Hello,

We sell pool and garden equipment, online only. Many of our customers have private pools of up to 80 m² and want a cleaner without a cable trailing behind it. Please design a cordless tracked robot that brushes and vacuums the floor, walls and waterline and keeps the dirt inside. We expect to sell 20,000 a year.

It works in chlorinated water down to 2.5 m, rated IP68, and often dries in full sun. A charge must last 90 minutes at a total draw of 65 W. We already stock a 12.6 V, 3 A charger, so please stay with a 10.8 V lithium battery. The pump should move at least 9 m³ an hour and turn at 2,800 rpm, because faster ones hum and bring complaints. We want room for 3 litres of leaves and sand, emptied without tools.

Owners lift it out by a handle, often still full of water, so the handle must take 150 N. The water should then run out by itself.

To fit our carton and shelf, it may measure at most 420 mm wide, 400 mm long and 270 mm high, and weigh at most 8.5 kg dry. Carriers turn parcels onto any face and shake them at up to 5 g, and nothing inside may come loose. We will design the carton against drops ourselves.

Returns eat our margin. A worn track must be something the owner can change at home, and a repair shop should be able to reach everything else with ordinary tools.

The shop price will be about 600 euros, which leaves 170 euros for the finished robot delivered to our warehouse. Which processes and suppliers you use is up to you.

Kind regards

# The design

**What the pool asks for**

At 2.5 m the water presses with 24.5 kPa. The battery must hold 65 W × 1.5 h = 97.5 Wh. The handle's 150 N is about 15 kg, so roughly half of what the owner lifts is water. Cleaning walls is the hardest demand: the robot must weigh almost nothing in the water and still sink.

**A flooded hull round a small dry box**

A watertight hull is the obvious layout. But even 300 × 320 × 150 mm of dry space displaces 14 l, and sinking it would take far more than the 8.5 kg allowed. So the hull floods, and only motors, battery and main board sit in a sealed box, 243 × 85.5 mm inside at its rim.

The width limit places the drives. The two gear motors lie across the box, back to back, and their shafts leave through its ends straight into the wheels. Motors set lengthwise would need bevel gears. The pump's motor stands upright in a tower of the box, and the filter basket fills the stern.

The box closes on a 2.5 mm silicone gasket in a 2 mm groove, under 16 screws. Depth helps: at 2.5 m the water presses the cover down with about 510 N (0.0245 × 243 × 85.5). Each shaft passes two lip seals with grease between them.

**Staying on the wall**

The pump blows upward, so its jet presses the robot onto whatever it drives on. At 9 m³/h, 2.5 kg/s leaves the 1,950 mm² duct at 1.3 m/s, which gives about 3 N. The weight in water must therefore stay near 2 N, and even that needs a friction of about 0.65 between tracks and wet wall, still to be measured.

Two foam floats under the deck, about 0.13 l each, add some 2.6 N of lift high up. I estimate 6.3 l displaced in all. That suits 6.5 kg, which is my estimate for the pieces. At the rated 7.3 kg, 10 N would remain and the robot would not hold. Holding it would take some 0.8 l more foam, so the floats' size must be settled once the first samples are weighed.

**One motor a side for track and brush**

A third motor for the brush would cost a motor, a bearing, two more seals and another driver. The price aim rules it out. Instead each front wheel has a ring gear of 64 teeth, module 2. A 16-tooth pinion drives it, and a second 16-tooth gear in the same ring turns that side's half of the brush at four times wheel speed.

The motor's 0.35 N m becomes about 1.3 N m at the wheel after losses, or 17 N per track at a radius of 75 mm. Grip, not torque, is the limit. At 23 rpm the robot covers 11 m/min. With 252 mm of brush that is 2.8 m² a minute, so 80 m² takes 29 minutes and leaves an hour for walls and overlap.

When a track jams, the motor gives 1.2 N m, or 75 N at the pinion's teeth (80 N with the tooth angle). This acts 31 mm outside the shaft's bearing and bends the 8 mm stainless shaft to about 50 MPa, a quarter of the 205 MPa at which 316 yields. Normal running gives 15 MPa, low enough for fatigue even at the shoulder. The gear motor's own bearing takes some 70 N in a jam, which its maker must confirm.

The EPDM tracks have no tensioner. The wheels stretch them by 1%, and teeth on the inside sit in pockets of the wheels, which also guide them sideways.

**Water, dirt and air**

Water enters a 160 × 24 mm slot in the floor at about 0.65 m/s, lifts a silicone flap, leaves its dirt in the basket and reaches the pump clean. A pump ahead of the basket would have to swallow leaves. A filter opened from below would mean turning over a wet robot, so the basket lifts out under a hinged lid.

With the speed fixed at 2,800 rpm, the impeller's size follows. Its blades have a pitch of about 55 mm, or 2.6 m/s without slip. At 53 mm across, 9 m³/h needs 1.2 m/s. A 40 mm impeller on the same hub would need 2.3 m/s and leave almost nothing for slip and pressure.

The hull is the suction chamber, so deck and lid lap over a ledge of the shell. Small vents under the handle let the air out as the robot sinks.

**Lifting out**

The handle is part of the deck. The load passes through six deck screws into the shell, up to 75 N on each of the front pair, which is in line with the grip, and through eight more into the chassis and side plates. Two sprung flaps at the stern open under the water's weight and uncover eight windows of 17 × 18 mm.

**Materials at 20,000 a year**

This volume pays for moulds, so nearly every plastic piece is injection moulded, mostly with 3 mm walls, draft and coves in the corners. Shell, deck, lid and wheel covers are ASA, which stands sunlight. Chassis, side plates and housing frame are ABS, which costs less. The box is PC-ABS. Wheels and impeller are PBT with 30% glass, which takes up little water. The 16-tooth gears and the wheel bushes are acetal and run wet without grease. The motor brackets are stamped, and the output shafts are turned and ground from 316.

**Battery, board and leads**

The pack has twelve 18650 cells of 3 Ah, three in series and four in parallel: 12 Ah, 130 Wh. Cells of 2.3 Ah would give 99 Wh, which last 92 minutes when new but only 73 at 80% of capacity. Three of the 3 Ah cells in parallel would just miss 90 minutes even when new. Motors, pack, seals, bearings and connectors are bought.

Button, charging socket and light have sealed leads with M8 plugs on top of the box, none of which fits another's place. No lead crosses a moving joint. In the box the battery sits in a cradle under two foam pads, to hold it when the parcel is shaken.

**Assembly and repair**

The box is built as a unit, with its cover held open to plug in the leads, and is then leak-tested at 0.5 bar, twice the working pressure. It then gets its impeller and duct, and is screwed into the chassis, which already carries rollers, wiper lip and drain flaps. The centre support, frame, brushes, side plates and gears follow, then the basket, the hood, and last wheels and tracks.

For a new track the owner levers off two snap-on wheel covers and works the track over the rims. A repair shop takes off the rear wheel covers and the side panels, then the hood's eight screws, reaching the rear pair through holes in the wheels. The barbs of the panels' hooks have backs that slope at 45°, so they let go when the panel is levered out; square ones would have to be prised free. At 5 g a panel of 38 g pulls with 1.9 N. To let go, a hook must bend by 0.65 mm, which I estimate takes 2.5 N on each, friction not counted. The hood's leads are long enough for it to lie beside the robot.

**Check against the brief**

One change needed before release is not yet in the model: it still has the short brush fins.

- Size: met, 380 × 356 × 243 mm over wheel covers, brush, tracks and charging cap, where 420 × 400 × 270 is allowed.
- Mass: met, rated at 7.3 kg against a limit of 8.5.
- Battery and charger: met, 10.8 V, charged at 12.6 V and 3 A.
- 90 minutes at 65 W: met, as 130 Wh last 120 minutes when new and 96 at 80% of capacity, which aged packs must confirm. But over 100 Wh the robot ships as dangerous goods; whether your carriers take it is an open question to you.
- Dirt: met, about 3.3 l for the 3 asked, emptied from above without tools. Whether the inlet flap keeps it in during lifting is to be tested.
- Pump speed: met, a 2,800 rpm motor. The flow of 9 m³/h is to be tested.
- 2.5 m and IP68: to be tested on every box.
- 80 m² on a charge: to be tested; the sums leave room.
- Walls and waterline: to be tested, and the main risk. Besides the weight, I estimate that buoyancy acts only 1 to 2 mm above the centre of mass, and trapped air takes 1 N or more off the weight, so the floats' height and the vents must be settled before release.
- Brushing: missed for now. The fins reach only 0.1 mm below the tracks, to leave the weight on the tracks, so worn fins will soon miss a flat floor. Before release the fins must be longer and softer, by amounts to be found in tests of wear and of the tracks' grip on a wall; the chassis leaves them 1.8 mm.
- Handle at 150 N, draining, shaking at 5 g, sun and chlorine: to be tested.
- Track change at home: to be tested with untrained people, as the track's teeth barely clear the side panel on their way off; if they catch, the panel must become lower. Reaching the rest with ordinary tools is to be tested too, above all whether the side panels' hooks let go unbroken. A new brush means removing hood, wheels and side plate. The light is glued into the shell and can only be changed with it, which you have yet to agree to.
- 170 euros: not costed, and open until moulds, bought parts and freight are quoted. Two drive motors instead of three, ABS inside and tracks without tensioners serve it; the 3 Ah cells and their freight work against it.

design.py (build123d, millimetres) builds the pieces and their assembly, and ends with product, the parts list, where each made piece names the folder of its shop programs. Its other words: bodies: what moves as one, the first standing still; joins: how the copies of a body hold; joints: a tree, each at 0 in the pose drawn; after: joints that move first; holds_by: the pair that keeps a setting, or hand, or load; stops: copies that meet at the end of a range; couples: gears, screws, belts and cables; rolls: how it runs on the floor; springs: their two ends; cables: drawn only; order: each copy with the way it comes from, and how far; show: about six seconds of the product at work; comes_out: pulls right out; along: threaded on before the wire is fixed; in_place: wound, tied or threaded where it sits; limbs: a latch, tab or flap that bends as part of its piece; yearly: how many are made in a year; spec: the ratings, loads, sizes and flows of such a product; drives: what moves each axis. Part 1 of 3:

FILE: design.py
"""Cordless tracked pool robot. x runs across it (its left is +x), the brush is at -y, the floor at z = 0."""

import math
from functools import cache

from build123d import *


SIDES = (1, -1)
X, Y, Z = Vector(1, 0, 0), Vector(0, 1, 0), Vector(0, 0, 1)
WALL, DRAFT, SLIGHT, SHUT_OFF = 3, 1, 0.6, 3.5  # wall of the mouldings; usual and least draft, and the lean of faces on which a mould's halves close
SEAM, BLEND, EDGE_BLEND = 0.4, 2.5, 1.5
COVE, SMALL_COVE = WALL / 2, 1  # inside corners between walls, and those of thin walls
SCREW, PILOT, CLEAR, BOSS, GRIP = 3.9, 3.1, 4.3, 7.8, 11.5  # thread-forming screws and their bosses
SMALL, SMALL_PILOT, SMALL_BOSS = 2.9, 2.3, 6
PIN, PIN_PLAY = 3, 0.25

# Running gear
AXLE_Y, AXLE_Z = 93.5, 83
TRACK_X, TRACK_W = 151, 33
BELT_IN, BELT_OUT, RIBS, RIB_H, FIRST_RIB = 72.5, 76, 64, 6.4, 26.5  # the ribs stand on the floor
WHEEL_TEETH, TRACK_TEETH, TOOTH_H, GUIDE_T, GUIDE_PLAY = 54, 97, 3.5, 2.8, 0.6  # stretched, both have a pitch of 8.7 in the middle of the band
STRETCH_R, STRETCH_Y = 0.6, 1.2  # the wheels are so much larger and further out than the moulded track, and stretch it by 1%; it is drawn as moulded, with its lower run in place
MODULE, RING_TEETH, PINION_TEETH, BACKLASH = 2, 64, 16, 0.3
GEAR_X, GEAR_W = 153, 10
RATIO = RING_TEETH / PINION_TEETH
CENTRES = MODULE * (RING_TEETH - PINION_TEETH) / 2
MOTOR_ANGLE, BRUSH_ANGLE = -22.5, 222.5  # seen from the front axle
MOTOR_Y, MOTOR_Z = -AXLE_Y + CENTRES * math.cos(math.radians(MOTOR_ANGLE)), AXLE_Z + CENTRES * math.sin(math.radians(MOTOR_ANGLE))
BRUSH_Y, BRUSH_Z = -AXLE_Y + CENTRES * math.cos(math.radians(BRUSH_ANGLE)), AXLE_Z + CENTRES * math.sin(math.radians(BRUSH_ANGLE))
WHEEL_R, WHEEL_W, WEB_FROM, WEB_TO = BELT_IN + STRETCH_R, 27.6, 15, 18
STUB_D, STUB_L, BUSH_D, KEY_W = 22.4, 28.4, 28.2, 2.4
COVER_R, COVER_FACE, PETALS, PETAL_DEPTH = 71.1, 39, 5, 4.5
COVER_TURN = (54, 77)  # front, rear
PETAL_RIM = [(0, 5.3, 7.8), (21.6, 37.7, 22), (11, 61.3, 4)]  # across, from the centre, radius
PETAL_FLOOR = [(0, 19, 9.5), (16.2, 41.5, 14), (9, 55, 5)]
PANEL_X, PANEL_H, PANEL_R, PANEL_SUNK = 189.5, 69.5, 74.5, 4
PANEL_HOOKS, HOOK_W, HOOK_T = (-50, 20), 12, 1.6  # heights from the axles

# Brush
FINS, FIN_R, FIN_ROOT_R, CORE_R, DISC_R = 27, 50.7, 37, 34, 37.5  # the soft fins only wipe the floor, so that the tracks carry the few newtons that the robot weighs in water
CORE_KEYS, CORE_KEY_H, CORE_KEY_W, RING_GRIP = (0, 90, 270), 1.8, 4, 0.3  # the rings are stretched over the core and its keys
DISC_IN, FINS_FROM, RING_L, END_RING_L, RINGS, SLIT = 2.5, 5.5, 29, 10, 4, 1.2
FINS_TO = FINS_FROM + END_RING_L + RINGS * RING_L
HEX, HEX_END, JOURNAL_D, JOURNAL_END, BRUSH_BUSH_D = 13, 127, 16, 138.5, 20.5
PEG_D, BRUSH_BEARING_D, BEARING_W, BRUSH_BEARING_X = 10, 19, 5, 3  # ball bearing 6800

# Skin: the nose by height; the flank's half width by height, at the nose and at the stern; the top by length
NOSE = [(80, -161.5), (113, -159.6), (130, -156.3), (150, -149), (183, -131), (199, -119.3), (226, -95.6), (248, -75)]
FLANK = [(80, 149.9, 149.9), (136, 149, 149), (152, 148.3, 148.3), (160, 147.8, 145), (168, 147.1, 140), (184, 145.3, 137.6), (208, 141.7, 135.5), (226, 138.8, 133), (248, 134, 129)]
CORNER_R, STERN = 27, 180
TOP = [(-135, 226), (-90, 225.5), (-45, 223), (-10, 218), (28, 210), (66, 196.5), (96, 180), (120, 161), (140, 137.5), (155, 111), (164, 85), (167, 70)]
SKIRT = [(-175, 115), (-156, 115, 14), (-127, 128, 30), (110, 128, 8), (128, 84, 4), (STERN + 5, 84)]  # the shell's lower edge
OPENING, SEAM_Y, DECK_FRONT = 134.5, 28, -92.5
NOTCH = [(OPENING, DECK_FRONT, 23), (70, DECK_FRONT, 12), (51, -123, 9)]
WINDOW = [(52.5, -91.5, 3), (42.5, -119, 4)]
CROWN = [(-135, 15, 110), (-75, 15, 108), (-30, 11.5, 100), (40, 4.5, 90)]  # y, height of the handle's arch, its half width
LID_ROWS = [(20, 74.5, 3.2, 62, -4, 3), (50, 78, 3, 65.5, -4, 4), (81, 82.5, 2.6, 71, -3.6, 4), (110, 86, 2, 77.5, -3, 3.2), (140, 89.5, 0.8, 85.5, -2, 1.6),
            (151, 90.5, 0.2, 88, -1.6, 0.5), (156, 91, 0, 88.5, -0.05, 0), (170, 91, 0, 88.5, -0.05, 0)]  # y, ridge x and height, groove x and height, camber
WELL_Z, WELL_TILT, GRIP_FROM, GRIP_TO, GRIP_X = 209.5, -7.2, -48.6, -77, 47.5
PLATEAU_Z, PLATEAU_TILT = 216.3, -13.5
PUMP_Y, GRILLE_Z, GRILLE_TILT, GRILLE_D, OUTLET_D, SPOKES = -14, 221.5, -8, 63.5, 56, 6
COLLAR_D, COLLAR_Z = 59.8, 204
BUTTON_AT, CAP_AT, BLANK_AT, BLANK_D = (-106, -61), (104, -65), (122, -21), 20
BUTTON_W, BUTTON_R, BUTTON_TOP, BUTTON_BEZEL, BUTTON_SEAT, BUTTON_TRAVEL = 23.5, 10, 230.5, 222, 213, 1.5
CAP_D, CAP_SEAT, CAP_H, CAP_RIBS, STUD_D, CAP_SLOT = 28, 225.5, 13.5, 30, 5, (101, -43, 11, 4)
CAP_THREAD, CAP_PITCH, CAP_TAPPED, CAP_BORE, CAP_SQUEEZE = 20, 1, 9.4, 11, 0.2
SOCKET_KEYS, SOCKET_KEY_H, SOCKET_KEY_PLAY = (21.6, 3), 2.5, 0.1  # two keys under the socket's flange keep it from turning with the cap
TETHER_HOLES = CAP_THREAD - 0.8, STUD_D - 0.4  # stretched over the socket and the stud
LENS_Z, LENS_W, LENS_H, LENS_TILT, LENS_BEZEL = 156.7, 12, 53, 25.5, 0.9
LINER_Z = 199
VENT_Z = 229.5  # the liner's sides end short of the handle, so that the hull's air leaves at its highest point
FLOAT_X, FLOAT_W, FLOAT_FRONT, FLOAT_REAR, FLOAT_Z = 98, 38, -42, 24, 160
DECK_SCREWS = [(124, -36, 207), (124, 14, 198), (79, -84, 214)]  # x, y, seat
LINER_SCREW = (36, -42.5, 200.5)
TAB_X, TAB_W, TAB_Y, TAB_Z, TAB_SCREW_Z, TAB_FRAME_Y = 120, 22, -122, 104.6, 109, -124.2
LEDGE_W, LEDGE_T, LEDGE_END = 2.2, 1.6, 138  # under the seams of deck and lid
LID_AXIS, LID_EDGE, LID_LUG, LID_OPEN, LID_REST_Y = (159.5, 89), 85.4, 128, 110, 38
LID_LAP_D, LID_LAP_PLAY = 11.2, 0.25  # the lid's lower edge is round about its hinge, and turns in a scoop of the stern
ARM_AHEAD, ARM_LEVER, ARM_END = 14, 27, 59  # an arm on each hinge lug stops the open lid, on the boss of the rear flank screw
LID_STOP = [at + ARM_LEVER * way(math.radians(270 - LID_OPEN)) + (ARM_AHEAD + BOSS / 2 - 0.1) * way(math.radians(180 - LID_OPEN)) for at, way in zip(LID_AXIS, (math.cos, math.sin))]
FLANK_SCREWS, FLANK_BOSS_ENDS = [(-24, 138), (24, 138), LID_STOP], (135, 135, 130.2)
LATCH_AXIS, LATCH_X, LATCH_TOP, LATCH_FRONT, LATCH_SWING = (39, 197), 54, 210, 31.2, 10
POCKET_Z, LATCH_HEEL, LATCH_REST, SPRING_Z, SPRING_D, SPRING_L = 181.5, 182.65, (30, 47.5, 183.2), 188, 6, 15
CATCH, CATCH_W, CATCH_BITE, CATCH_SLOPE, CATCH_RAMP = (23.5, 180.2), 12, 1.8, 42, 23  # its face is square to the latch's pivot; its ramp lies 11 degrees off the lid's path

# Chassis
TUB_X, PLATE_X, FLOOR_Z, TUB_WALL, TUB_TOP = 139, 150, 17, 3, 122
HOOD_R, STERN_R, STERN_Z, STERN_TOP = 52.5, 70, 83, SKIRT[-1][1]
PLATE_SCREWS = [(-84, 112), (-24, 31), (110, 44), (74, 113)]
INTAKE_X, INTAKE_Y, INTAKE_W, INTAKE_TOP = 80, 62, 24, 34
ROLLERS = [(0, 105), (62, 105), (-62, 105), (102, 62), (-102, 62)]  # beside and behind the intake, which they keep off crests and drain covers
ROLLER_Z, ROLLER_D, ROLLER_L, ROLLER_PIN_L, LUG_T, SKID_Z, SKID_L = 12.8, 10, 20, 30, 3, 8.8, 20
THROAT, JAW_T, JAW_SLOT, JAW_ROOT = 2.7, 1.4, 1.4, 16  # a slot behind each jaw of a roller's seat lets it spring
WIPER_Y, WIPER_L, WIPER_T, WIPER_GAP = 86, 250, 2.4, 2
FLAP_X, FLAP_W, FLAP_AXIS, KNUCKLE_X, KNUCKLE_W, FLAP_RIBS, FLAP_SWING = 67, 94, (166.3, 69), 41, 6, 6, 30
FLAP_PAD, FLAP_HEEL, FLAP_TAB = (163.8, 72, 81), 5, (7, 25)  # the pads' face, foot and head; the heel's reach; the tab's width and foot
FLAP_RIB_X = [(k - (FLAP_RIBS - 1) / 2) * 15.4 for k in range(FLAP_RIBS)]
FOOT_SCREWS, HEAD_SCREW = [(0, -59), (0, -41)], (0, -112, 104.7)  # of the centre support
BOX_SCREWS, BOX_GATE, BASKET_GATE = [(92, 0), (-92, 0)], (20, -26), (0, 95)
FRAME_X, FRAME_REAR, FRAME_RIM, FRAME_SCREWS = 138.8, 30, 150, [(70, -104), (86, 4)]
FRAME_VENT, FRAME_VENT_D = (100, -105), 8  # behind the chassis' lip, where air gathers as the robot is lowered by its handle
FLAP_WIRE, FLAP_COIL_R, FLAP_COILS, FLAP_PITCH, FLAP_ARM = 0.4, 1.9, 4, 0.45, 3

# Sealed unit
BOX_X, BOX_FRONT, BOX_REAR, BOX_R, BOX_WALL = 121.5, -68.5, 17, 8, 3.8  # inside, at the rim
BOX_Z, RIM_Z, ROOF_Z, TOWER_Z = FLOOR_Z + TUB_WALL, 100, 120, 160
BOX_FLOOR, FLANGE_W, FLANGE_T, SCREW_LINE = 4, 13.7, 3.5, 9.6
GASKET_LINE, GASKET_T, GROOVE_W, GROOVE_DEPTH = 3.4, 2.5, 3.4, 2
SHAFT_D, SHAFT_FLAT, SHAFT_SQUARE, SHAFT_BEARING_D, SEAL_D, SEAL_W, NOSE_D = 8, 7, 6, 16, 18, 5, 23  # ball bearing 688, lip seals 8 x 18 x 5
MOTOR_X, SOCKET_X, SOCKET_L, SOCKET_D, NECK_D, SEAT_X, SHAFT_END, FLAT_L = 90, 98, 18, 13, 10, 124.5, 157, 11.5
SET_SCREW_X, NOSE_END = 105, 141
MOTOR_SHAFT, MOTOR_FLAT, MOTOR_OFF, MOTOR_D = 6, 5.5, 7, 37
MOTOR_HOLES = [(15.5 * math.cos(math.radians(a)), 15.5 * math.sin(math.radians(a)) - MOTOR_OFF) for a in (30, 150, 210, 330)]
BRACKET_T, BRACKET_W, BRACKET_Z, BRACKET_TOP, BRACKET_FOOT, BRACKET_HOLE, BRACKET_BORE = 2, 36, 36, 13, 20, (13, 12), 12.3
BATTERY, BATTERY_Y, PAD, PAD_X = (112, 38, 68), -4, (10, 30, 5), 50
PUMP_D, PUMP_L, PUMP_EAR, PUMP_END = 42, 56, 28, 188
PUMP_Z = TOWER_Z - BOX_FLOOR
IMPELLER_Z, IMPELLER_D, IMPELLER_H, BLADES = 175, 53, 16, 4
DUCT_Z, DUCT_D, DUCT_THROAT, DUCT_TOP, DUCT_POST, VANES = 170, 54.5, 197, 211, 42, 5
GUARDS, GUARD_R, GUARD_W, GUARD_T, GUARD_H = 10, 30, 4.4, 1.8, 14  # ribs round the duct's mouth keep the loose leads out of the impeller
RECEPTACLES = {"Button": ((-36, -52), "A, 3 pins"), "Charger": ((36, -52), "B, 5 pins"), "Light": ((0, -54), "A, 4 pins")}  # M8, coded so that no plug fits another's place
RECEPTACLE_D, RECEPTACLE_PANEL, RECEPTACLE_FACE, RECEPTACLE_TAIL, PLUG_THREAD, PLUG_REACH, PLUG_L = 10, 3, 8, 10, 8, 6.5, 30
CEILING, PLUG_TOP = ROOF_Z - BOX_FLOOR, RECEPTACLE_FACE - PLUG_REACH + PLUG_L
BOARD, BOARD_AT, BOARD_T, BOARD_HOLES = (62, 74), (85, -26, 106), 1.6, (54, 66)
PLUGS = {"battery": (-16, 29), "thermistor": (-19, 21.5), "charger": (15, 29), "pump": (-24, 5.5), "button": (-26, -7), "light": (-26, -19), "left motor": (12, -31), "right motor": (-10, -31)}  # from the board's middle
LED_BOARD, LED_CORNER, LED_SHIFT, LED_CABLE = (14, 60), 6.5, 4.2, 17  # it covers the whole mouth of the lens, and dams the potting

# Basket
BASKET_X, BASKET_FRONT, BASKET_REAR, BASKET_Z, BASKET_TOP, BASKET_WALL = 126.5, 33, 147, 20, 175, 2
BASKET_KNEE, BASKET_LOW, CHIMNEY_Z, MESH_T = 84, 112, 50, 0.3
PANES_X, PANE_W = (-84.5, -28.2, 28.2, 84.5), 51
TOP_WINDOW_AT, TOP_WINDOW, MESH_LAP = (PANES_X[-1], 60.7), (PANE_W, 37), 4  # in the cover's flat top, so that the basket's air gets out
FLAP_PEGS, LIP_DEPTH = (-70, -42, -14, 14, 42, 70), 3.5
LOOP_X, LOOP_W, BARB_W, BARB_DROP, BARB_H = 70, 18, 10, 8.8, 1.1
BAIL_AXIS, BAIL_PIN, BAIL_HOLE, BAIL_T, BAIL_BAR, BAIL_H, BAIL_REST, BAIL_SWING = (84, 165), 5, 4, 2.8, (39, 56), 9, -35.3, 189.5


def tan(degrees):
    return math.tan(math.radians(degrees))


def polar(r, degrees):
    return r * math.cos(math.radians(degrees)), r * math.sin(math.radians(degrees))


def read(rows, t):
    """The columns of a table at t, on curves that never overshoot its rows."""
    rates = [[(v - u) / (b[0] - a[0]) for u, v in zip(a[1:], b[1:])] for a, b in zip(rows, rows[1:])]
    slopes = [rates[0], *([2 * p * q / (p + q) if p * q > 0 else 0 for p, q in zip(a, b)] for a, b in zip(rates, rates[1:])), rates[-1]]
    k = sum(t > row[0] for row in rows[1:-1])
    h = rows[k + 1][0] - rows[k][0]
    f = (t - rows[k][0]) / h
    return [(1 + 2 * f) * (1 - f) ** 2 * a + f * (1 - f) ** 2 * h * p + f * f * (3 - 2 * f) * b + f * f * (f - 1) * h * q
            for a, b, p, q in zip(rows[k][1:], rows[k + 1][1:], slopes[k], slopes[k + 1])]


def outline(corners, grow=0):
    """A closed wire through corners (u, v) or (u, v, radius), offset outward by grow."""
    spots = [Vector(*c[:2]) for c in corners]
    hand = math.copysign(1, sum(a.cross(b).Z for a, b in zip(spots, spots[1:] + spots[:1])))
    bends = []
    for k, corner in enumerate(corners):
        a, b = (spots[k] - spots[k - 1]).normalized(), (spots[(k + 1) % len(spots)] - spots[k]).normalized()
        spot = spots[k] + (a + b).cross(Z) * (hand * grow / (1 + a.dot(b)))
        if len(corner) < 3 or not corner[2]:
            bends.append([spot])
            continue
        turn = math.atan2(a.cross(b).Z, a.dot(b))
        r = max(corner[2] + grow * hand * math.copysign(1, turn), 0.2)
        run = r * math.tan(abs(turn) / 2)
        bends.append([spot - a * run, spot + (b - a).normalized() * (r / math.cos(turn / 2) - r), spot + b * run])
    edges = []
    for bend, after in zip(bends, bends[1:] + bends[:1]):
        edges += [Edge.make_three_point_arc(*bend)] if len(bend) == 3 else []
        edges += [Edge.make_line(bend[-1], after[0])] if (bend[-1] - after[0]).length > 1e-6 else []
    return Wire(edges)


def rect(u0, u1, v0, v1, r=0):
    return [(u0, v0, r), (u1, v0, r), (u1, v1, r), (u0, v1, r)]


def patch(u, v, wide, high, r=0):
    return rect(u - wide / 2, u + wide / 2, v - high / 2, v + high / 2, r)


def both(half):
    """Corners of one side, and their mirror image."""
    return [*half, *[(-c[0], *c[1:]) for c in half[::-1] if c[0]]]


def ruled(first, last):
    """The solid between two outlines with the same corners; its flat sides are true planes."""
    faces = Solid.make_loft([first, last], ruled=True).faces()
    return Solid(Shell([Face(Wire.make_polygon([e @ 0 for e in f.outer_wire().order_edges()])) if f.geom_type == GeomType.BSPLINE and f.is_planar else f for f in faces]))


def prism(corners, start, end, draft=0, plane=Plane.XY, grow=0):
    """The outline drawn from start to end along the plane's normal, narrowing by draft."""
    first = plane.offset(start) * outline(corners, grow)
    if not draft:
        return Solid.extrude(Face(first), plane.z_dir * (end - start))
    return ruled(first, plane.offset(end) * outline(corners, grow - abs(end - start) * tan(draft)))


def across(corners, start, end, draft=0, grow=0):
    """A prism along x, from corners (y, z)."""
    return prism(corners, start, end, draft, Plane.YZ, grow)


def lengthwise(corners, start, end, draft=0, grow=0):
    """A prism along y, from corners (x, z)."""
    return prism(corners, -start, -end, draft, Plane.XZ, grow)


def block(x0, x1, y0, y1, z0, z1):
    return prism(rect(x0, x1, y0, y1), z0, z1)


def peg(d, at, way, length, draft=0):
    """A round pin, boss or hole from at along way, narrowing by draft."""
    plane = Plane(at, z_dir=way)
    return Solid.make_cone(d / 2, d / 2 - length * tan(draft), length, plane) if draft else Solid.make_cylinder(d / 2, length, plane)


def pilot(at, way, depth=GRIP, d=PILOT):
    """A core hole for a thread-forming screw, with its lead-in."""
    return peg(d, at, way, depth, SLIGHT).fuse(peg(d + 1, at, way, 0.6, 45))


def section(corners):
    """Half a round piece's section, corners (r, z), to revolve about z."""
    return Face(Plane.XZ * outline(corners))


def blended(body, r, where):
    """The body with a radius on those of its sharp edges whose middles lie where."""
    body = body.solids()[0]
    sharp = lambda normals: normals[0].dot(normals[-1]) < 0.98
    return body.fillet(r, [edge for edge in body.edges() if where(edge @ 0.5) and sharp([face.normal_at(edge @ 0.5) for face in body.faces() if edge in face.edges()])])


def roots(part, axis, level):
    """The edges round all that stands on the part's face at this level."""
    return ShapeList(edge for face in part.faces().filter_by(axis) if abs(face.center().dot(axis.direction) - level) < 0.01 for wire in face.inner_wires() for edge in wire.edges())


def flat_bore(start, end):
    """For a shaft with a flat toward +x: from its mouth to its floor along z, with a lead-in."""
    play, way = 0.01 + abs(end - start) * tan(SLIGHT), Z if end > start else -Z
    bore = peg(SHAFT_D + 2 * play, (0, 0, start), way, abs(end - start), SLIGHT) & prism(rect(-6, SHAFT_FLAT - SHAFT_D / 2, -6, 6), start, end, SLIGHT, grow=play)
    return bore.fuse(peg(SHAFT_D + 1.3, (0, 0, start), way, 0.6, 45))


def square_bore(start, end):
    """For the square of an output shaft: from its mouth to its floor along +z, with a lead-in."""
    play = 0.02 + (end - start) * tan(SLIGHT)
    bore = prism(patch(0, 0, SHAFT_SQUARE, SHAFT_SQUARE, 0.3), start, end, SLIGHT, grow=play)
    return bore.fuse(prism(patch(0, 0, SHAFT_SQUARE, SHAFT_SQUARE, 0.3), start, start + 0.5, 45, grow=play + 0.45))


def involute(teeth, root, tip, thick, z, grow=0):
    """The outline of a 20 degree spur gear at height z, a tooth on +x."""
    pitch = MODULE * teeth / 2
    base, roll = pitch * math.cos(math.radians(20)), lambda a: math.tan(a) - a
    low, root, tip = max(base, root) + 0.3, root + grow, tip + grow
    half = lambda r: math.degrees((thick / 2 + grow * 1.1) / pitch + roll(math.radians(20)) - roll(math.acos(min(base / r, 1))))
    spot = lambda r, angle: Vector(*polar(r, angle), z)
    flanks = [[spot(root, 360 * k / teeth + s * half(root)), *[spot(r, 360 * k / teeth + s * half(r)) for r in ((low + tip) / 2, tip)]] for k in range(teeth) for s in (-1, 1)]
    flanks = [f[::-1] if k % 2 else f for k, f in enumerate(flanks)]
    return Wire([e for f, after in zip(flanks, flanks[1:] + flanks[:1]) for e in (Edge.make_three_point_arc(*f), Edge.make_line(f[-1], after[0]))])


# The skin. Each body is given at a depth under the outer face: 0 is the outside, WALL the inside.

TOP_LINE = Edge.make_spline([Vector(0, y, z) for y, z in TOP])


def on_top(f, depth=0):
    """A point of the top's side line, and the outward normal there."""
    normal = X.cross(TOP_LINE.tangent_at(f))
    return TOP_LINE.position_at(f) - normal * depth, normal


@cache
def hull(depth):
    """Nose and flanks."""
    levels = []
    for z in range(NOSE[0][0], NOSE[-1][0] + 1, 8):
        lean = (read(NOSE, z + 1)[0] - read(NOSE, z - 1)[0]) / 2
        front, (wide, stern) = read(NOSE, z)[0] + depth * math.hypot(1, lean), read(FLANK, z)
        levels.append(Pos(0, 0, z) * outline(both([(stern - depth, STERN), (wide - depth, front, CORNER_R - depth)])))
    return Solid.make_loft(levels)


@cache
def under_top(depth, reach=170):
    """All that lies under the top's side line."""
    line = [on_top(k / 30, depth)[0] - X * reach for k in range(31)]
    corners = [line[-1], Vector(-reach, line[-1].Y, 0), Vector(-reach, -200, 0), Vector(-reach, -200, line[0].Z), line[0]]
    return Solid.extrude(Face(Wire([Edge.make_spline(line), *[Edge.make_line(a, b) for a, b in zip(corners, corners[1:])]])), X * 2 * reach)


@cache
def shell_body(depth):
    return hull(depth) & under_top(depth)


def swept(start, end, steps, depth, edges):
    """A slab under the top's side line; edges(y, spot) gives its upper face across, from -x to +x."""
    wires = []
    for k in range(steps + 1):
        point, normal = on_top(start + (end - start) * k / steps, depth)
        spot = lambda x, h: point + X * x + normal * h
        upper = edges(on_top(start + (end - start) * k / steps)[0].Y, spot)
        corners = [upper[-1] @ 1, upper[-1] @ 1 - normal * 45, upper[0] @ 0 - normal * 45, upper[0] @ 0]
        wires.append(Wire([*upper, *[Edge.make_line(a, b) for a, b in zip(corners, corners[1:])]]))
    return Solid.make_loft(wires)


def arch(y, spot):
    high, wide = read(CROWN, y)
    halves = [[spot(s * wide, 0), spot(s * (wide - 14), 0), spot(s * (wide - 22), high * 0.95), spot(s * 20, high), spot(0, high)] for s in (-1, 1)]
    return [Edge.make_line(spot(-145, 0), halves[0][0]), Edge.make_bezier(*halves[0]), Edge.make_bezier(*halves[1][::-1]), Edge.make_line(halves[1][0], spot(145, 0))]


def grooves(y, spot):
    ridge, high, groove, low, camber = read(LID_ROWS, y)
    halves = [[[spot(s * 145, 0), spot(s * (ridge + 20), 0)],
               [spot(s * (ridge + 20), 0), spot(s * (ridge + 10), 0), spot(s * (ridge + 5), high), spot(s * (ridge + 1), high)],
               [spot(s * (ridge + 1), high), spot(s * (ridge - 1), high), spot(s * (groove + 1), low), spot(s * (groove - 1), low)]] for s in (-1, 1)]
    middle = [halves[0][-1][-1], spot(-groove * 0.6, low), spot(-groove * 0.5, low + camber * 1.3), spot(groove * 0.5, low + camber * 1.3), spot(groove * 0.6, low), halves[1][-1][-1]]
    return [Edge.make_bezier(*run) for run in (*halves[0], middle, *[run[::-1] for run in halves[1][::-1]])]


def tilted(z, tilt, y=0):
    return Plane(Pos(0, y, z) * Rot(tilt, 0, 0))


def well(depth):
    """The sunk middle of the deck."""
    floor = tilted(WELL_Z - 1.15 * depth, WELL_TILT) * outline(both([(65.5, 40), (43, -67.5 - depth, 3)]))
    mouth = tilted(WELL_Z + 20 - 1.15 * depth, -15.5) * outline(both([(91, 41), (69, -74.5 - depth, 6)]))
    return ruled(floor, mouth)


def plateau(depth):
    """The raised field round the outlet."""
    return prism(both([(58, 40), (42, -31, 9)]), -depth, -depth - 13, -36, tilted(PLATEAU_Z, PLATEAU_TILT), -depth / 3)


@cache
def deck_body(depth):
    return ((swept(0.01, 0.47, 16, depth, arch) & hull(depth)) - well(depth)) + plateau(depth)


def deck_skin():
    """The deck's outside, with blends round the well and the plateau."""
    seen = lambda at: at.Z > 200 and at.Y < SEAM_Y and abs(at.X) < 100
    on_floor = lambda at: abs(tilted(WELL_Z, WELL_TILT).to_local_coords(at).Z) < 0.01
    skin = blended(deck_body(0) & block(-OPENING, OPENING, -125, SEAM_Y + 1, 185, 250), BLEND, lambda at: seen(at) and not on_floor(at))
    return blended(skin, BLEND, lambda at: seen(at) and on_floor(at) and plateau(0).distance_to(at) < 0.01)


def pocket(depth):
    """The latch's recess in the lid."""
    lean = 2 + (SHUT_OFF - 2) * depth / WALL
    room = prism(both([(LATCH_X + 1, 10), (LATCH_X + 1, 41, 3), (35.5, 67, 5)]), POCKET_Z - depth, 225, -lean, grow=0.85 * depth)
    return blended(room, COVE + depth, lambda at: at.Z < POCKET_Z + 1 and at.Y > 11)


@cache
def lid_body(depth):
    return swept(0.385, 0.995, 44, depth, grooves) - pocket(depth)


def plan(rear):
    """The shell's opening, seen from above."""
    return both([(OPENING, rear), *NOTCH])


def lens_outline(grow=0):
    return patch(0, LENS_Z, LENS_W + 2 * grow, LENS_H + 2 * grow, LENS_W / 2 + grow)


def lens_plane(depth):
    """Square to the lens, so deep behind its middle, facing out."""
    return Plane((0, read(NOSE, LENS_Z)[0], LENS_Z), x_dir=X, z_dir=(0, *polar(1, 180 - LENS_TILT))).offset(-depth)


def deck_brackets():
    """Seats for the deck's screws: a floor between two ribs that stand on the shell's wall."""
    for x, y, z in DECK_SCREWS:
        for s in SIDES:
            yield Pos(s * x, y, z) * Rot(0, 0, -90 if y < -70 else 90 - 90 * s)


def make_shell():
    """Its left half is drawn, and mirrored."""
    inside, opening, seats = shell_body(WALL / 2), prism(plan(STERN + 5), 80, 250), [place for place in deck_brackets() if place.position.X > 0]
    ribs = lambda wide, draft: [place * prism(patch(14, s * 6, 40, wide), -WALL, 30, draft) for place in seats for s in SIDES]
    at_tab = lambda at: at.X > TAB_X - TAB_W / 2 and abs(at.Y - TAB_Y) < 1 and 138 < at.Z < 195
    with BuildPart() as shell:
        add(blended(shell_body(0), EDGE_BLEND, lambda at: at.Z > TAB_Z) & block(0, 160, -175, STERN + 5, 60, 260))
        add(blended(shell_body(WALL), COVE, lambda at: at.Z > TAB_Z), mode=Mode.SUBTRACT)  # with a cove along the top
        add([rib & inside for rib in ribs(1.4, -SLIGHT)])
        add([across([*SKIRT, (STERN + 5, 60), (-175, 60)], -160, 160), opening, lengthwise(lens_outline(0.1), -170, -120)], mode=Mode.SUBTRACT)
        add([*[rib & opening & shell_body(WALL + 0.3) for rib in ribs(1.9, SLIGHT)], *[place * prism(rect(-5.9, 5, -6, 6), -WALL, 0) for place in seats], *shell_ribs()])
        add([shell_tab() & inside, shell_ledge()])
        fillet([edge for edge in shell.edges() if at_tab(edge @ 0.5)], SMALL_COVE)  # behind the tab; ahead of it a cove would make the nose sink
        add(lens_bezel(), mode=Mode.SUBTRACT)
        add([*[place * peg(CLEAR, (0, 0, -5), Z, 6) for place in seats], tab_hole(1), *flank_holes(1)], mode=Mode.SUBTRACT)
        mirror(about=Plane.YZ)
    return shell.part


def shell_ledge():
    """Laps under deck and lid, along the top and round the notch in the nose, so that the pump draws no water through their seams."""
    ring = (prism(plan(LEDGE_END), 120, 250, grow=4) - prism(plan(STERN), 120, 250, grow=-LEDGE_W)) & block(LENS_W, 160, -140, LEDGE_END, 120, 250) & shell_body(WALL / 2)
    top = ring - under_top(WALL + LEDGE_T)
    nose = (ring & block(0, NOTCH[1][0], -140, DECK_FRONT, 120, 250)) - hull(WALL + LEDGE_T)
    return top + nose - (prism(plan(STERN), 120, 250) - shell_body(WALL + 0.05))


def lens_bezel():
    return lengthwise(lens_outline(LENS_BEZEL), -170, -120) - hull(LENS_BEZEL)


def shell_tab():
    inner, outer = TAB_X - TAB_W / 2, TAB_X + TAB_W / 2
    tab = [(inner, TAB_Z, 2), (outer, TAB_Z, 2), (outer + 0.4, 130), (155, 140), (155, 200), (inner - 1.2, 200)]
    return lengthwise(tab, -130, -115) & prism(rect(-160, 160, TAB_Y - 2.2, TAB_Y - 0.2), TAB_Z - 1, 205, -0.55)


def tab_hole(s):
    return peg(CLEAR, (s * TAB_X, TAB_Y + 2, TAB_SCREW_Z), -Y, 100)


def flank_holes(s):
    """For the flank's screws, each with its spot face, and for the lid's pin."""
    return [*[peg(CLEAR, (s * 143, y, z), X * s, 60).fuse(peg(8.4, (s * (flank_x(z) - 0.3), y, z), X * s, 60)) for y, z in FLANK_SCREWS], peg(PIN, (s * 133, *LID_AXIS), X * s, 70)]


def flank_x(z):
    return read(FLANK, z)[0]


def shell_ribs():
    """A rest for the lid and a lug for its pin."""
    rest = prism(rect(130, 150, LID_REST_Y - 1, LID_REST_Y + 1), 192, 215, -DRAFT)
    lug = prism(rect(OPENING + 0.6, OPENING + 4, LID_AXIS[0] - 4, STERN), SKIRT[-1][1], 115, -SLIGHT)
    return [rest & shell_body(WALL), (rest & shell_body(WALL / 2)) - prism(plan(STERN), 150, 250, grow=0.2), lug & shell_body(WALL / 2)]


def button_outline():
    return patch(0, 0, BUTTON_W, BUTTON_W + 1.5, BUTTON_R)


def grille_plane():
    return tilted(GRILLE_Z, GRILLE_TILT, PUMP_Y)


def grille_slab(top, bottom):
    return prism(rect(-50, 50, -50, 50), bottom, top, plane=grille_plane())


def cap_recess(grow=0):
    return peg(CAP_D + 3 + grow, (*CAP_AT, CAP_SEAT - grow), Z, 14, -20)


def button_bezel(grow=0):
    return prism(button_outline(), BUTTON_BEZEL - grow, 235, -30, Plane((*BUTTON_AT, 0)), 0.3 + grow / 2)


def on_catch(along, drop=0):
    """A point of the catch's face, so far from its edge toward the bow."""
    return CATCH[0] - polar(along, CATCH_SLOPE)[0], CATCH[1] + polar(along, CATCH_SLOPE)[1] - drop


def latch_wall():
    """Shuts the latch's recess off from the pump. The foot of its bay is the catch, and a rib in the bay leads the hook in."""
    (y, z), foot, half = CATCH, POCKET_Z - WALL, CATCH_W / 2 + 1
    wall = prism(both([(LATCH_X + 4, SEAM_Y - 0.5), (LATCH_X + 4, SEAM_Y - 2.3), (half + 1.8, SEAM_Y - 2.3, 1.5), (half + 1.8, y - 1.9, 2)]), foot, 215, -SLIGHT)
    bay = [prism(rect(-half, half, y, 35, 0.9), foot, 215, SLIGHT), across([on_catch(4), on_catch(-2), (y, 170), (y - 3, 170)], -half, half)]
    ramp = across([CATCH, (SEAM_Y - 0.3, z + (SEAM_Y - 0.3 - y) / tan(CATCH_RAMP)), (SEAM_Y - 0.05, 215), (y - 1, 215), on_catch(1)], -2, 2) & prism(patch(0, y, 2, 12), foot, 215, -SLIGHT)
    return wall - bay + ramp


def deck_room():
    """The room under the deck, with coves along well, plateau and handle, round the outlet's collar and along the latch's wall."""
    hidden = lambda at: at.Z > 200 and -80 < at.Y < SEAM_Y and abs(at.X) < 100
    on_floor = lambda at: abs(tilted(WELL_Z - 1.15 * WALL, WELL_TILT).to_local_coords(at).Z) < 0.01
    room = blended(deck_body(WALL) & block(-OPENING - 2, OPENING + 2, -128, SEAM_Y + 2, 175, 250), COVE, lambda at: hidden(at) and not on_floor(at))
    room = blended(room, COVE, lambda at: hidden(at) and on_floor(at) and abs(at.X) < 50 and at.Y > -50)
    room = blended(room, COVE, lambda at: at.Z > 215 and -100 < at.Y < -80 and abs(at.X) < 100)
    room = blended(room - peg(GRILLE_D, (0, PUMP_Y, COLLAR_Z), Z, 25, -SLIGHT), SMALL_COVE, lambda at: at.Z > COLLAR_Z + 1 and math.hypot(at.X, at.Y - PUMP_Y) < GRILLE_D / 2 + 0.4)
    return blended(room - latch_wall(), SMALL_COVE, lambda at: at.Z > 205 and abs(at.X) < LATCH_X and 20 < at.Y < SEAM_Y - 2.3 and not (abs(at.X) < CATCH_W / 2 + 1 and at.Y > CATCH[0] - 1))


def grip_opening():
    return prism(rect(-GRIP_X, GRIP_X, GRIP_TO, GRIP_FROM, 4), 205, 230.5, DRAFT)


def make_deck():
    inside, outlet = deck_body(WALL / 2), (0, PUMP_Y, COLLAR_Z)
    on_rim = lambda at: abs(math.hypot(at.X, at.Y - PUMP_Y) - GRILLE_D / 2 - 0.6 + (at.Z - COLLAR_Z) * tan(1.5)) < 0.01
    with BuildPart() as deck:
        add(deck_skin())
        add(deck_room(), mode=Mode.SUBTRACT)
        add(prism(plan(SEAM_Y + SEAM), 170, 250, grow=-SEAM), mode=Mode.INTERSECT)
        add(prism(both(WINDOW), 170, 250), mode=Mode.SUBTRACT)
        add(grip_opening(), mode=Mode.SUBTRACT)
        add([prism(patch(x, -81, 1.5, 20), 231.5, 245, -DRAFT) & inside for x in (-36, -18, 0, 18, 36)])  # ribs in the handle
        # outlet: a rim above the collar, and the grille
        add((peg(GRILLE_D + 1.2, outlet, Z, 25, 1.5) & grille_slab(0, -30)) - inside)
        fillet([edge for edge in deck.edges() if edge.geom_type != GeomType.LINE and on_rim(edge @ 0.5) and grille_plane().to_local_coords(edge @ 0.5).Z < -0.5], SMALL_COVE)  # the rim's root
        add(peg(GRILLE_D - 3, outlet, Z, 25) & grille_slab(0, -30))
        add(peg(COLLAR_D, outlet, Z, 25, SLIGHT) & grille_slab(-3, -30), mode=Mode.SUBTRACT)
        with BuildSketch(Plane(outlet)):
            Circle(OUTLET_D / 2)
            for ring, mode in ((18.3, Mode.SUBTRACT), (16.7, Mode.ADD), (8.8, Mode.SUBTRACT)):
                Circle(ring, mode=mode)
            with PolarLocations(OUTLET_D / 2, SPOKES, 90):
                Rectangle(OUTLET_D - 10, 1.6, mode=Mode.SUBTRACT)
            Circle(6.8)
        extrude(amount=30, mode=Mode.SUBTRACT)
        # the button's well, the socket's seat and the round blank
        button = Plane((*BUTTON_AT, 0))
        add([prism(button_outline(), BUTTON_SEAT - WALL, 235, -DRAFT, button, 2.5) & inside, button_bezel(2.4) & inside])
        add([blended(prism(button_outline(), BUTTON_SEAT, 235, -DRAFT, button, 0.4), SMALL_COVE, lambda at: at.Z < BUTTON_SEAT + 1), button_bezel()], mode=Mode.SUBTRACT)
        add(peg(12.2, (*BUTTON_AT, 205), Z, 10), mode=Mode.SUBTRACT)
        add([peg(CAP_D + 6, (*CAP_AT, CAP_SEAT - 4), Z, 14, -20) & inside, peg(CAP_D + 3.6, (*CAP_AT, CAP_SEAT), -Z, 3.5, -DRAFT)])
        add([cap_recess(), peg(CAP_D, (*CAP_AT, CAP_SEAT - 3), -Z, 4)], mode=Mode.SUBTRACT)
        add([peg(16.2, (*CAP_AT, 215), Z, 15), prism(patch(*CAP_AT, *SOCKET_KEYS, 0.5), CAP_SEAT - WALL, CAP_SEAT, grow=SOCKET_KEY_PLAY)], mode=Mode.SUBTRACT)
        add(peg(BLANK_D, (*BLANK_AT, 215), Z, 10) - peg(BLANK_D - 2, (*BLANK_AT, 215), Z, 10) - under_top(0.5), mode=Mode.SUBTRACT)
        add(prism(patch(*CAP_SLOT, 1.9), 215, 230, -DRAFT) - under_top(1.4), mode=Mode.SUBTRACT)  # the slot behind the cap is blind
        for x, y, z in (*DECK_SCREWS, LINER_SCREW):
            add([peg(BOSS, (s * x, y, z), Z, 30, -SLIGHT) & inside for s in SIDES])
            add([pilot((s * x, y, z), Z, 30) & deck_body(WALL) for s in SIDES], mode=Mode.SUBTRACT)
        add(latch_wall() & block(-70, 70, 0, 40, 170, 190))
    return deck.part


def make_float():
    """Two of them under the deck leave the robot a few newtons heavy in the water, and bring it down upright."""
    with BuildPart() as foam:
        add(prism(rect(-FLOAT_W / 2, FLOAT_W / 2, FLOAT_FRONT, FLOAT_REAR, 4), 230, FLOAT_Z, DRAFT, grow=0.3) & under_top(WALL))
    return foam.part


def liner_body(depth):
    """The hollow of the handle; depth runs outward."""
    floor = Pos(0, 0, LINER_Z - depth) * outline(both([(42.5, -53, 4), (42.5, -135)]), depth)
    mouth = Pos(0, 0, 240 - depth) * outline(both([(56, -45, 4), (56, -138)]), depth)
    return ruled(floor, mouth)


def liner_pad(s, grow=0):
    """Joins an ear to the wall. It widens upward, so that the mould's halves close on a slope beside it."""
    x, y, z = LINER_SCREW
    return lengthwise([(s * x + k * (5.6 + grow + rise * tan(SHUT_OFF)), z - WALL / 2 + rise) for k, rise in ((-1, 0), (1, 0), (1, 42), (-1, 42))], -53, -20)


def make_liner():
    x, y, z = LINER_SCREW
    with BuildPart() as liner:
        add(liner_body(2) & across([(-115.5, 190), (0, 190), (0, 212.7), (-50.5, 212.7), (-69, 223.8), (-72, VENT_Z), (-115.5, VENT_Z)], -70, 70))  # its rim has a land under the deck's slopes
        add([prism([(s * x - 5, -53), (s * x - 5, y + 4.6, 4), (s * x + 5, y + 4.6, 4), (s * x + 5, -53)], z - WALL, z) for s in SIDES])  # ears
        add([liner_pad(s) & prism(rect(-60, 60, -60, -47.6), z - WALL / 2, 213, SLIGHT) for s in SIDES])
        add(blended(liner_body(0), SMALL_COVE, lambda at: at.Z < LINER_Z + 1 and at.Y > -130), mode=Mode.SUBTRACT)  # with a cove round the floor
        add([peg(CLEAR, (s * x, y, z - 4), Z, 5) for s in SIDES], mode=Mode.SUBTRACT)
        add([prism(patch(s * 46, -74, 5, 9), 200, 214, DRAFT) & liner_body(1) for s in SIDES])  # clip tabs
        add(prism(patch(0, -57.5, 11, 2), LINER_Z - 1, 207, DRAFT))
        add(blended(deck_body(WALL + 0.05) & block(-62, 62, -128, -30, 190, 250), COVE, lambda at: at.Z > 225 and -90 < at.Y < -80 and abs(at.X) < 60), mode=Mode.INTERSECT)
        add(prism(both([(42.4, -110), (41.6, WINDOW[1][1] + SEAM, 4)]), LINER_Z - 2, LINER_Z))  # the floor runs on to the sill
        add(peg(GRILLE_D + 1, (0, PUMP_Y, 190), Z, 40, -SLIGHT), mode=Mode.SUBTRACT)
    return liner.part


def lid_lap(play=0):
    return peg(LID_LAP_D + 2 * play, (-OPENING, *LID_AXIS), X, 2 * OPENING)

def make_lid():
    inside, edge = lid_body(WALL / 2), OPENING - SEAM
    seat = LATCH_FRONT + 3 + SPRING_L
    with BuildPart() as lid:
        add(lid_body(0))
        room = lid_body(WALL) & block(-150, 150, SEAM_Y - 2, STERN, 0, 240)
        add(blended(room, COVE, lambda at: at.Z > POCKET_Z + 4 and abs(at.X) < LATCH_X + 8 and SEAM_Y < at.Y < 75), mode=Mode.SUBTRACT)  # with a cove round the latch's recess
        bounds = [(SEAM_Y + SEAM, 240), (SEAM_Y + SEAM, 202), (SEAM_Y - 0.3, POCKET_Z - WALL), (SEAM_Y - 0.3, LID_EDGE), (STERN, LID_EDGE), (STERN, 240)]  # the recess closes on the deck's wall
        add((across(bounds, -OPENING, OPENING) + lid_lap()) & block(-edge, edge, 0, STERN, 0, 240), mode=Mode.INTERSECT)
        add(prism(patch(0, SEAM_Y, CATCH_W + 1.6, 16), POCKET_Z - WALL, POCKET_Z), mode=Mode.SUBTRACT)  # for the latch's hook
        x, y, z = LATCH_REST
        add([prism(patch(s * x, y, 4, 2.4), POCKET_Z, z, DRAFT) for s in SIDES])  # the latch rests on these
        add([prism(patch(s * 20, 50, 2, 24), POCKET_Z - WALL, BASKET_TOP + BASKET_WALL + 0.1, DRAFT) for s in SIDES])  # these hold the basket down on the intake
        add(prism(rect(-5.8, 5.8, seat - 6, seat + 2.3), POCKET_Z - 1, SPRING_Z + 3.5, DRAFT))  # the spring's cradle
        add(block(-3.3, 3.3, seat - 7, seat, POCKET_Z, 200), mode=Mode.SUBTRACT)
        add(prism(rect(-0.8, 0.8, seat - 5.5, seat + 1), POCKET_Z, SPRING_Z - SPRING_D / 2 - 0.1, DRAFT))
        for s in SIDES:  # hinge lugs with their stop arms
            lug = across([(140, ARM_END), (151, ARM_END, 2), (LID_AXIS[0] + 0.5, LID_EDGE - 0.2), (STERN, LID_EDGE + 2), (STERN, 140), (140, 140)], s * 120, s * 140)
            add(lug & prism(rect(s * (LID_LUG + 2.6), s * (edge - 0.8), LID_AXIS[0] - ARM_AHEAD, STERN + 5), ARM_END, 135, -SLIGHT) & under_top(WALL / 2))
            add(peg(PIN + PIN_PLAY, (s * (LID_LUG - 2), *LID_AXIS), X * s, 12), mode=Mode.SUBTRACT)
            add(peg(PIN + PIN_PLAY, (s * LATCH_X, *LATCH_AXIS), X * s, 6), mode=Mode.SUBTRACT)
    return lid.part


def make_latch():
    back, (y, z), (rest_x, rest_y, rest_z) = LATCH_FRONT + 3, LATCH_AXIS, LATCH_REST
    tip, throat = on_catch(CATCH_BITE, 0.15), on_catch(-1.2, 0.15)
    hook = [(back - 0.7, LATCH_HEEL), (25.3, 175.8, 1.5), (23.4, 176.6, 1.5), (tip[0] - 0.2, tip[1] - 0.9), tip, throat, (LATCH_FRONT + 0.5, 186.8), (back - 0.7, 186.8)]
    with BuildPart() as latch:
        add(across([(LATCH_FRONT, 205.6), (56, 206), (56, LATCH_TOP - 1.8), (LATCH_FRONT, LATCH_TOP)], -LATCH_X, LATCH_X))
        add(prism(both([(LATCH_X, LATCH_FRONT), (LATCH_X - 1, 42, 1.5), (25, 55.5, 30)]), 200, 215), mode=Mode.INTERSECT)
        add(lengthwise(both([(LATCH_X - 3, LATCH_HEEL), (LATCH_X, 192), (LATCH_X, 207)]), LATCH_FRONT, back))  # pulled, it stops with its heel on the lid
        add(across([(back - 1, 203), (back, 203), (back, 205.65, COVE), (back + 3, 205.7), (back + 3, 207), (back - 1, 207)], -50, 50))  # the cove under its grip
        add([across(hook, 0, s * CATCH_W / 2, SLIGHT) for s in SIDES])
        for s in SIDES:  # pivot lugs and the feet that it rests on
            add(across([(back - 1, z - 3.9), (y + 3.3, z - 3.6, 3), (y + 3.3, 206.5), (back - 1, 206.5)], s * 48.5, s * 53) & lengthwise(rect(s * 48.5, s * 53, 190, 210), back - 1, 45, DRAFT))
            foot = [(back - 1.5, rest_z - 0.2), (rest_y + 1.5, rest_z + 0.02), (rest_y + 1.5, 187), (back - 1.5, 196)]
            add(across(foot, s * (rest_x - 2), s * (rest_x + 2)) & lengthwise(patch(s * rest_x, 190, 2.6, 25), back - 1.5, 52, DRAFT))
            add(peg(PIN, (s * (LATCH_X + 1), y, z), X * -s, 8.5), mode=Mode.SUBTRACT)
        fillet([edge for edge in latch.edges().filter_by(Axis.Z, tolerance=1) if abs(edge.center().Y - back) < 0.01 and 20 < abs(edge.center().X) < 49], SMALL_COVE)
        add(peg(SPRING_D - 1.8, (0, back - 1, SPRING_Z), Y, 4, 5))
    return latch.part


def make_button():
    with BuildPart() as button:
        add(prism(button_outline(), BUTTON_SEAT + 6, BUTTON_TOP, DRAFT))
        fillet(button.edges().group_by(Axis.Z)[-1], 2)
        add(prism(button_outline(), BUTTON_SEAT + 6, BUTTON_TOP - 2, DRAFT, grow=-1.8), mode=Mode.SUBTRACT)
        add(peg(12, (0, 0, BUTTON_SEAT + 4), Z, BUTTON_TOP - BUTTON_SEAT - 5, -DRAFT))  # bonded on the switch's plunger
        add(peg(9.1, (0, 0, BUTTON_SEAT), Z, 7.5), mode=Mode.SUBTRACT)
        add(peg(7.6, (0, 0, BUTTON_SEAT), Z, BUTTON_TOP - BUTTON_SEAT - 2, DRAFT), mode=Mode.SUBTRACT)
    return button.part


def make_cap(tapped=True):
    r, core = CAP_D / 2, (CAP_THREAD - CAP_PITCH) / 2
    with BuildPart() as cap:
        revolve(section([(core + 0.06, 0), (r, 0), (r - 0.4, CAP_H - 1, 1.5), (STUD_D / 2 + 3, CAP_H), (STUD_D / 2, CAP_H), (STUD_D / 2, CAP_H + 1.2), (STUD_D / 2 + 0.2, CAP_H + 1.4),
                         (STUD_D / 2 + 0.2, CAP_H + 2.6, 0.8), (0, CAP_H + 2.6), (0, CAP_BORE), (core - 0.06, CAP_BORE)]), Axis.Z)
        with PolarLocations(r - 0.2, CAP_RIBS):
            add(prism(patch(0, 0, 2.4, 1.6), 0, CAP_BORE, DRAFT))
        if tapped:
            add(peg(CAP_THREAD, (0, 0, 0), Z, CAP_TAPPED), mode=Mode.SUBTRACT)  # cut after moulding, for want of an unscrewing core
    return cap.part


def make_tether():
    """The cap's gasket, the strap, and the eye on the cap's stud."""
    rise, reach = CAP_H + 2 - CAP_SQUEEZE, CAP_D / 2 + 8
    with BuildPart() as tether:
        with BuildSketch(Plane.YZ):
            add(Face(outline([(0, 0), (reach, 0, rise / 2), (reach, rise, rise / 2), (0, rise)])))
            add(Face(outline([(0, 1), (reach - 1, 1, rise / 2 - 1), (reach - 1, rise - 1, rise / 2 - 1), (0, rise - 1)])), mode=Mode.SUBTRACT)
        extrude(amount=1.3, both=True)
        add([peg(CAP_D - 1, (0, 0, 0), Z, 1), peg(STUD_D + 5, (0, 0, rise - 1), Z, 1)])
        add([peg(d, (0, 0, z), Z, 1) for d, z in zip(TETHER_HOLES, (0, rise - 1))], mode=Mode.SUBTRACT)
    return tether.part


LED_SEAT, LENS_BACK = 8, 14  # behind the nose


def behind_lens(start, end):
    return prism(rect(-30, 30, -60, 60), -start, -end, plane=lens_plane(0))


def lens_trough():
    return lengthwise(lens_outline(2), -110, -165, SLIGHT)


def make_lens():
    with BuildPart() as lens:
        add(lengthwise(lens_outline(0.15), -120, -170, SLIGHT) & hull(0) & behind_lens(-5, LED_SEAT - 1))
        add(lengthwise(lens_outline(4), -165, -110, SLIGHT) & hull(WALL + 0.05) & behind_lens(-5, LENS_BACK))  # the LED board's trough
        add(lens_trough() & behind_lens(LED_SEAT, 30), mode=Mode.SUBTRACT)
        add(lengthwise(lens_outline(-1.4), -110, -165, SLIGHT) & hull(2.2), mode=Mode.SUBTRACT)
    return lens.part


def make_potting():
    with BuildPart() as potting:
        add(lens_trough() & behind_lens(LED_SEAT, LENS_BACK - 0.5))
        add(prism(patch(0, LED_SHIFT, *LED_BOARD, LED_CORNER), -LED_SEAT - BOARD_T, 0, plane=lens_plane(0)), mode=Mode.SUBTRACT)
        add(peg(4, lens_plane(0).from_local_coords((0, -LED_CABLE, 0)), -lens_plane(0).z_dir, 20), mode=Mode.SUBTRACT)
    return potting.part


def make_led_board():
    with BuildPart() as board:
        with BuildSketch():
            RectangleRounded(*LED_BOARD, LED_CORNER)
        extrude(amount=BOARD_T)
    return board.part


# Running gear. Round pieces stand on z, which points outward on the robot.

BELT_MIDDLE, BELT_RUN = (BELT_IN + BELT_OUT) / 2, AXLE_Y - STRETCH_Y
LOOP = 4 * BELT_RUN + 2 * math.pi * BELT_MIDDLE


def round_track(run, r):
    """The place at radius r, so far along the middle of the band from the top of the front wheel, with x along the loop and y outward."""
    side, run = divmod(run % LOOP, LOOP / 2)
    bend = max(run - 2 * BELT_RUN, 0) / BELT_MIDDLE
    return Rot(0, 0, 180 * side) * Pos(min(run - BELT_RUN, BELT_RUN), 0) * Rot(0, 0, -math.degrees(bend)) * Pos(0, r)


def make_track():
    bow, pitch = -math.pi * BELT_MIDDLE / 2, LOOP / TRACK_TEETH
    ridge = prism([(-2.4, -0.3), (2.4, -0.3), (1, RIB_H), (-1, RIB_H)], 0, TRACK_W)
    rib = ridge & across([(-1, 0), (RIB_H, 0.5, 3), (RIB_H, TRACK_W - 0.5, 3), (-1, TRACK_W)], -3, 3)
    tooth = prism([(-2.1, 0.3), (-1.1, -TOOTH_H), (1.1, -TOOTH_H), (2.1, 0.3)], GUIDE_T + GUIDE_PLAY, WHEEL_W - GUIDE_T - GUIDE_PLAY)
    with BuildPart() as track:
        with BuildSketch():
            SlotCenterToCenter(2 * BELT_RUN, 2 * BELT_OUT)
            SlotCenterToCenter(2 * BELT_RUN, 2 * BELT_IN, mode=Mode.SUBTRACT)
        extrude(amount=TRACK_W)
        with Locations(*[round_track(FIRST_RIB + k * LOOP / RIBS, BELT_OUT) for k in range(RIBS)]):
            add(rib)
        with Locations(*[round_track(bow + k * pitch, BELT_IN) for k in range(TRACK_TEETH)]):
            add(tooth)
    return track.part


def wheel_pockets(inboard):
    """For the track's teeth. They open inboard and outboard in turn, so that their shut ends guide the track on both sides."""
    root, (start, end) = WHEEL_R - TOOTH_H - 0.4, (0, WHEEL_W - GUIDE_T) if inboard else (WHEEL_W, GUIDE_T)
    pocket = prism([(root, -1.6), (WHEEL_R + 1, -3), (WHEEL_R + 1, 3), (root, 1.6)], start, end, SLIGHT)
    if inboard:  # the mould's halves close on each other beside these, and their flanks lean for that
        shut_end = prism([(root - 1, -1), (WHEEL_R + 0.3, -2.5), (WHEEL_R + 0.3, 2.5), (root - 1, 1)], end, start, -SHUT_OFF)
        pocket = shut_end & prism(rect(root, WHEEL_R + 5, -6, 6), start, end, SLIGHT)
    return [pocket.rotate(Axis.Z, 360 * k / WHEEL_TEETH) for k in range(inboard, WHEEL_TEETH, 2)]


def make_wheel():
    ring, bore, slim = MODULE * RING_TEETH / 2, BUSH_D / 2 + 0.15, WHEEL_W / 2 * tan(SLIGHT)
    with BuildPart() as wheel:
        revolve(section([(0, 0), (WHEEL_R + slim, 0), (WHEEL_R - slim, WHEEL_W), (68.7, WHEEL_W, 0.4), (68.7, 31), (69.15, 31.6), (69.15, 32.4), (68.4, 33.8), (0, 33.8)]), Axis.Z)  # with the bead for the cover
        add([*wheel_pockets(True), *wheel_pockets(False)], mode=Mode.SUBTRACT)
        revolve(section([(bore + 2.8, WEB_TO, COVE), (66.7, WEB_TO, COVE), (66.9, 34), (0, 34), (0, 27), (bore + 2.6, 27)]), Axis.Z, mode=Mode.SUBTRACT)
        teeth = [involute(RING_TEETH, ring - 0.75 * MODULE, ring + 1.25 * MODULE, (math.pi * MODULE + BACKLASH) / 2, z, grow) for z, grow in ((0, WEB_FROM * tan(SLIGHT)), (WEB_FROM, 0))]
        add(Solid.make_loft(teeth, ruled=True), mode=Mode.SUBTRACT)  # the ring gear
        add(peg(2 * bore + 5.6, (0, 0, WEB_FROM), -Z, WEB_FROM - 1, DRAFT))
        fillet(roots(wheel, Axis.Z, WEB_FROM), COVE)
        with PolarLocations(42, 2 * PETALS, 90 / PETALS):
            add(prism(patch(0, 0, 52, 2), WEB_TO, 25, DRAFT))
        with PolarLocations(51, PETALS):
            Cylinder(11, 80, mode=Mode.SUBTRACT)  # drain holes, which also let a driver through to the rear flank screw
        revolve(section([(0, 0), (bore + 1.5, 0), (bore, 1.5), (bore - 26 * tan(SLIGHT), 27.5), (0, 27.5)]), Axis.Z, mode=Mode.SUBTRACT)
    return wheel.part


def stub_key(length, grow=0):
    return prism(patch(STUB_D / 2, 0, 2.6, KEY_W), 0, length, SLIGHT, grow=grow)


def make_wheel_bush():
    r, top = BUSH_D / 2, STUB_L - 0.1
    with BuildPart() as bush:
        revolve(section([(STUB_D / 2 + 1.1, 0), (r + 4, 0), (r + 4, 1.7), (r, 1.7), (r - 26 * tan(SLIGHT), top - 0.6), (r - 0.9, top),
                         (STUB_D / 2 + 0.15 - top * tan(SLIGHT), top), (STUB_D / 2 + 0.15, 1)]), Axis.Z)
        add(stub_key(STUB_L, 0.1), mode=Mode.SUBTRACT)
    return bush.part


def make_wheel_disc():
    with BuildPart() as disc:
        revolve(section([(CLEAR / 2, 0), (18, 0), (18, WALL, 1), (CLEAR / 2, WALL)]), Axis.Z)
    return disc.part


def petal(depth):
    """One dish of the wheel cover, on +x."""
    rim, floor = (Pos(0, 0, z - depth) * outline(both(corners), 0.4 * depth) for corners, z in ((PETAL_RIM, COVER_FACE), (PETAL_FLOOR, COVER_FACE - PETAL_DEPTH)))
    return ruled(rim, floor).rotate(Axis.Z, -90)


def cover_slits():
    """Part the cover's skirt, under the track. The first is wide, and takes a blade that prises the cover off the wheel's rim."""
    sizes = [(7, 34.8), *[(1.5, TRACK_W)] * (PETALS - 1)]
    return [prism(patch(COVER_R - 1, 0, 4, wide), WHEEL_W, top, 3).rotate(Axis.Z, 360 * k / PETALS) for k, (wide, top) in enumerate(sizes)]


def make_wheel_cover():
    notch = prism([(22, 2.2), (22, -2.2), (40, -2.6), (54.5, -5.6, 2), (54.5, 5.6, 2), (40, 2.6)], 0, 4, -25, Plane(Pos(0, 0, COVER_FACE + 1.6) * Rot(0, 3.4, 0)))
    with BuildPart() as cover:
        revolve(section([(0, COVER_FACE), (COVER_R - 0.3, COVER_FACE, 6), (COVER_R, WHEEL_W), (69.3, WHEEL_W), (68.75, WHEEL_W + 1.2), (68.75, 30.95), (69.25, 31.6),
                         (69.2, COVER_FACE - 2.6, 3.6), (0, COVER_FACE - 2.6)]), Axis.Z)
        add([petal(2.2).rotate(Axis.Z, 360 * k / PETALS) for k in range(PETALS)])
        add([petal(0).rotate(Axis.Z, 360 * k / PETALS) for k in range(PETALS)], mode=Mode.SUBTRACT)
        with PolarLocations(0, PETALS, 180 / PETALS):
            add(notch, mode=Mode.SUBTRACT)
        add(cover_slits(), mode=Mode.SUBTRACT)
    return cover.part


def panel_outline(grow, land):
    """The waisted outline between the wheels, with a land at each tip."""
    r, high = PANEL_R - grow, PANEL_H + grow
    tip = AXLE_Y - math.sqrt(r * r - (high - land) ** 2)
    runs = [[(s * tip, s * (land - high)), (s * (AXLE_Y - r), 0), (s * tip, s * (high - land)), (s * tip, s * high), (-s * tip, s * high), (-s * tip, s * (high - land))] for s in SIDES]
    return Wire([e for run in runs for e in (Edge.make_three_point_arc(*run[:3]), *[Edge.make_line(a, b) for a, b in zip(run[2:], run[3:])])])


def panel_hollow(depth):
    wires = []
    for z, waist, wide in ((1 - depth, 13.5, 48), (-PANEL_SUNK - depth, 6.5, 31)):
        arcs = [[(s * (wide + depth / 2), -s * 75, z), (s * (waist + depth / 2), 0, z), (s * (wide + depth / 2), s * 75, z)] for s in SIDES]
        wires.append(Wire([e for a, b in (arcs, arcs[::-1]) for e in (Edge.make_three_point_arc(*a), Edge.make_line(a[-1], b[0]))]))
    return Solid.make_loft(wires, ruled=True)


def panel_body(depth):
    return Solid.make_loft([Pos(0, 0, z) * panel_outline(-depth - (12 + z) * tan(DRAFT), max(depth, 1.5)) for z in (-12, -depth)], ruled=True) - panel_hollow(depth)


def make_side_panel():
    foot, half, catch = PLATE_X - PANEL_X, HOOK_T / 2, 0.7
    barb = [(-half, foot), (half, foot), (half, foot - WALL - 0.05), (half + catch, foot - WALL - 0.05 - catch), (half + catch, foot - WALL - 1.1), (half - 0.5, foot - 7), (0.1 - half, foot - 7)]
    with BuildPart() as panel:
        add(blended(panel_body(0), EDGE_BLEND, lambda at: abs(at.Y) < 1 and at.Z > -PANEL_SUNK - 1))
        add(blended(panel_body(2.2), SMALL_COVE, lambda at: at.Z > -PANEL_SUNK - 2.5 and (abs(at.X) > 15 if abs(at.Y) < 1 else abs(at.X) < 50)), mode=Mode.SUBTRACT)
        for height, turn in zip(PANEL_HOOKS, (180, 0)):  # snap hooks; their barbs' backs slope, so that they let go when levered
            place = Pos(0, height) * Rot(0, 0, turn)
            add([place * prism(rect(-HOOK_W / 2 - 4, HOOK_W / 2 + 4, -half, half + catch), foot, -1.1, -SLIGHT) - panel_hollow(1.1), place * across(barb, -HOOK_W / 2, HOOK_W / 2)])
    return panel.part
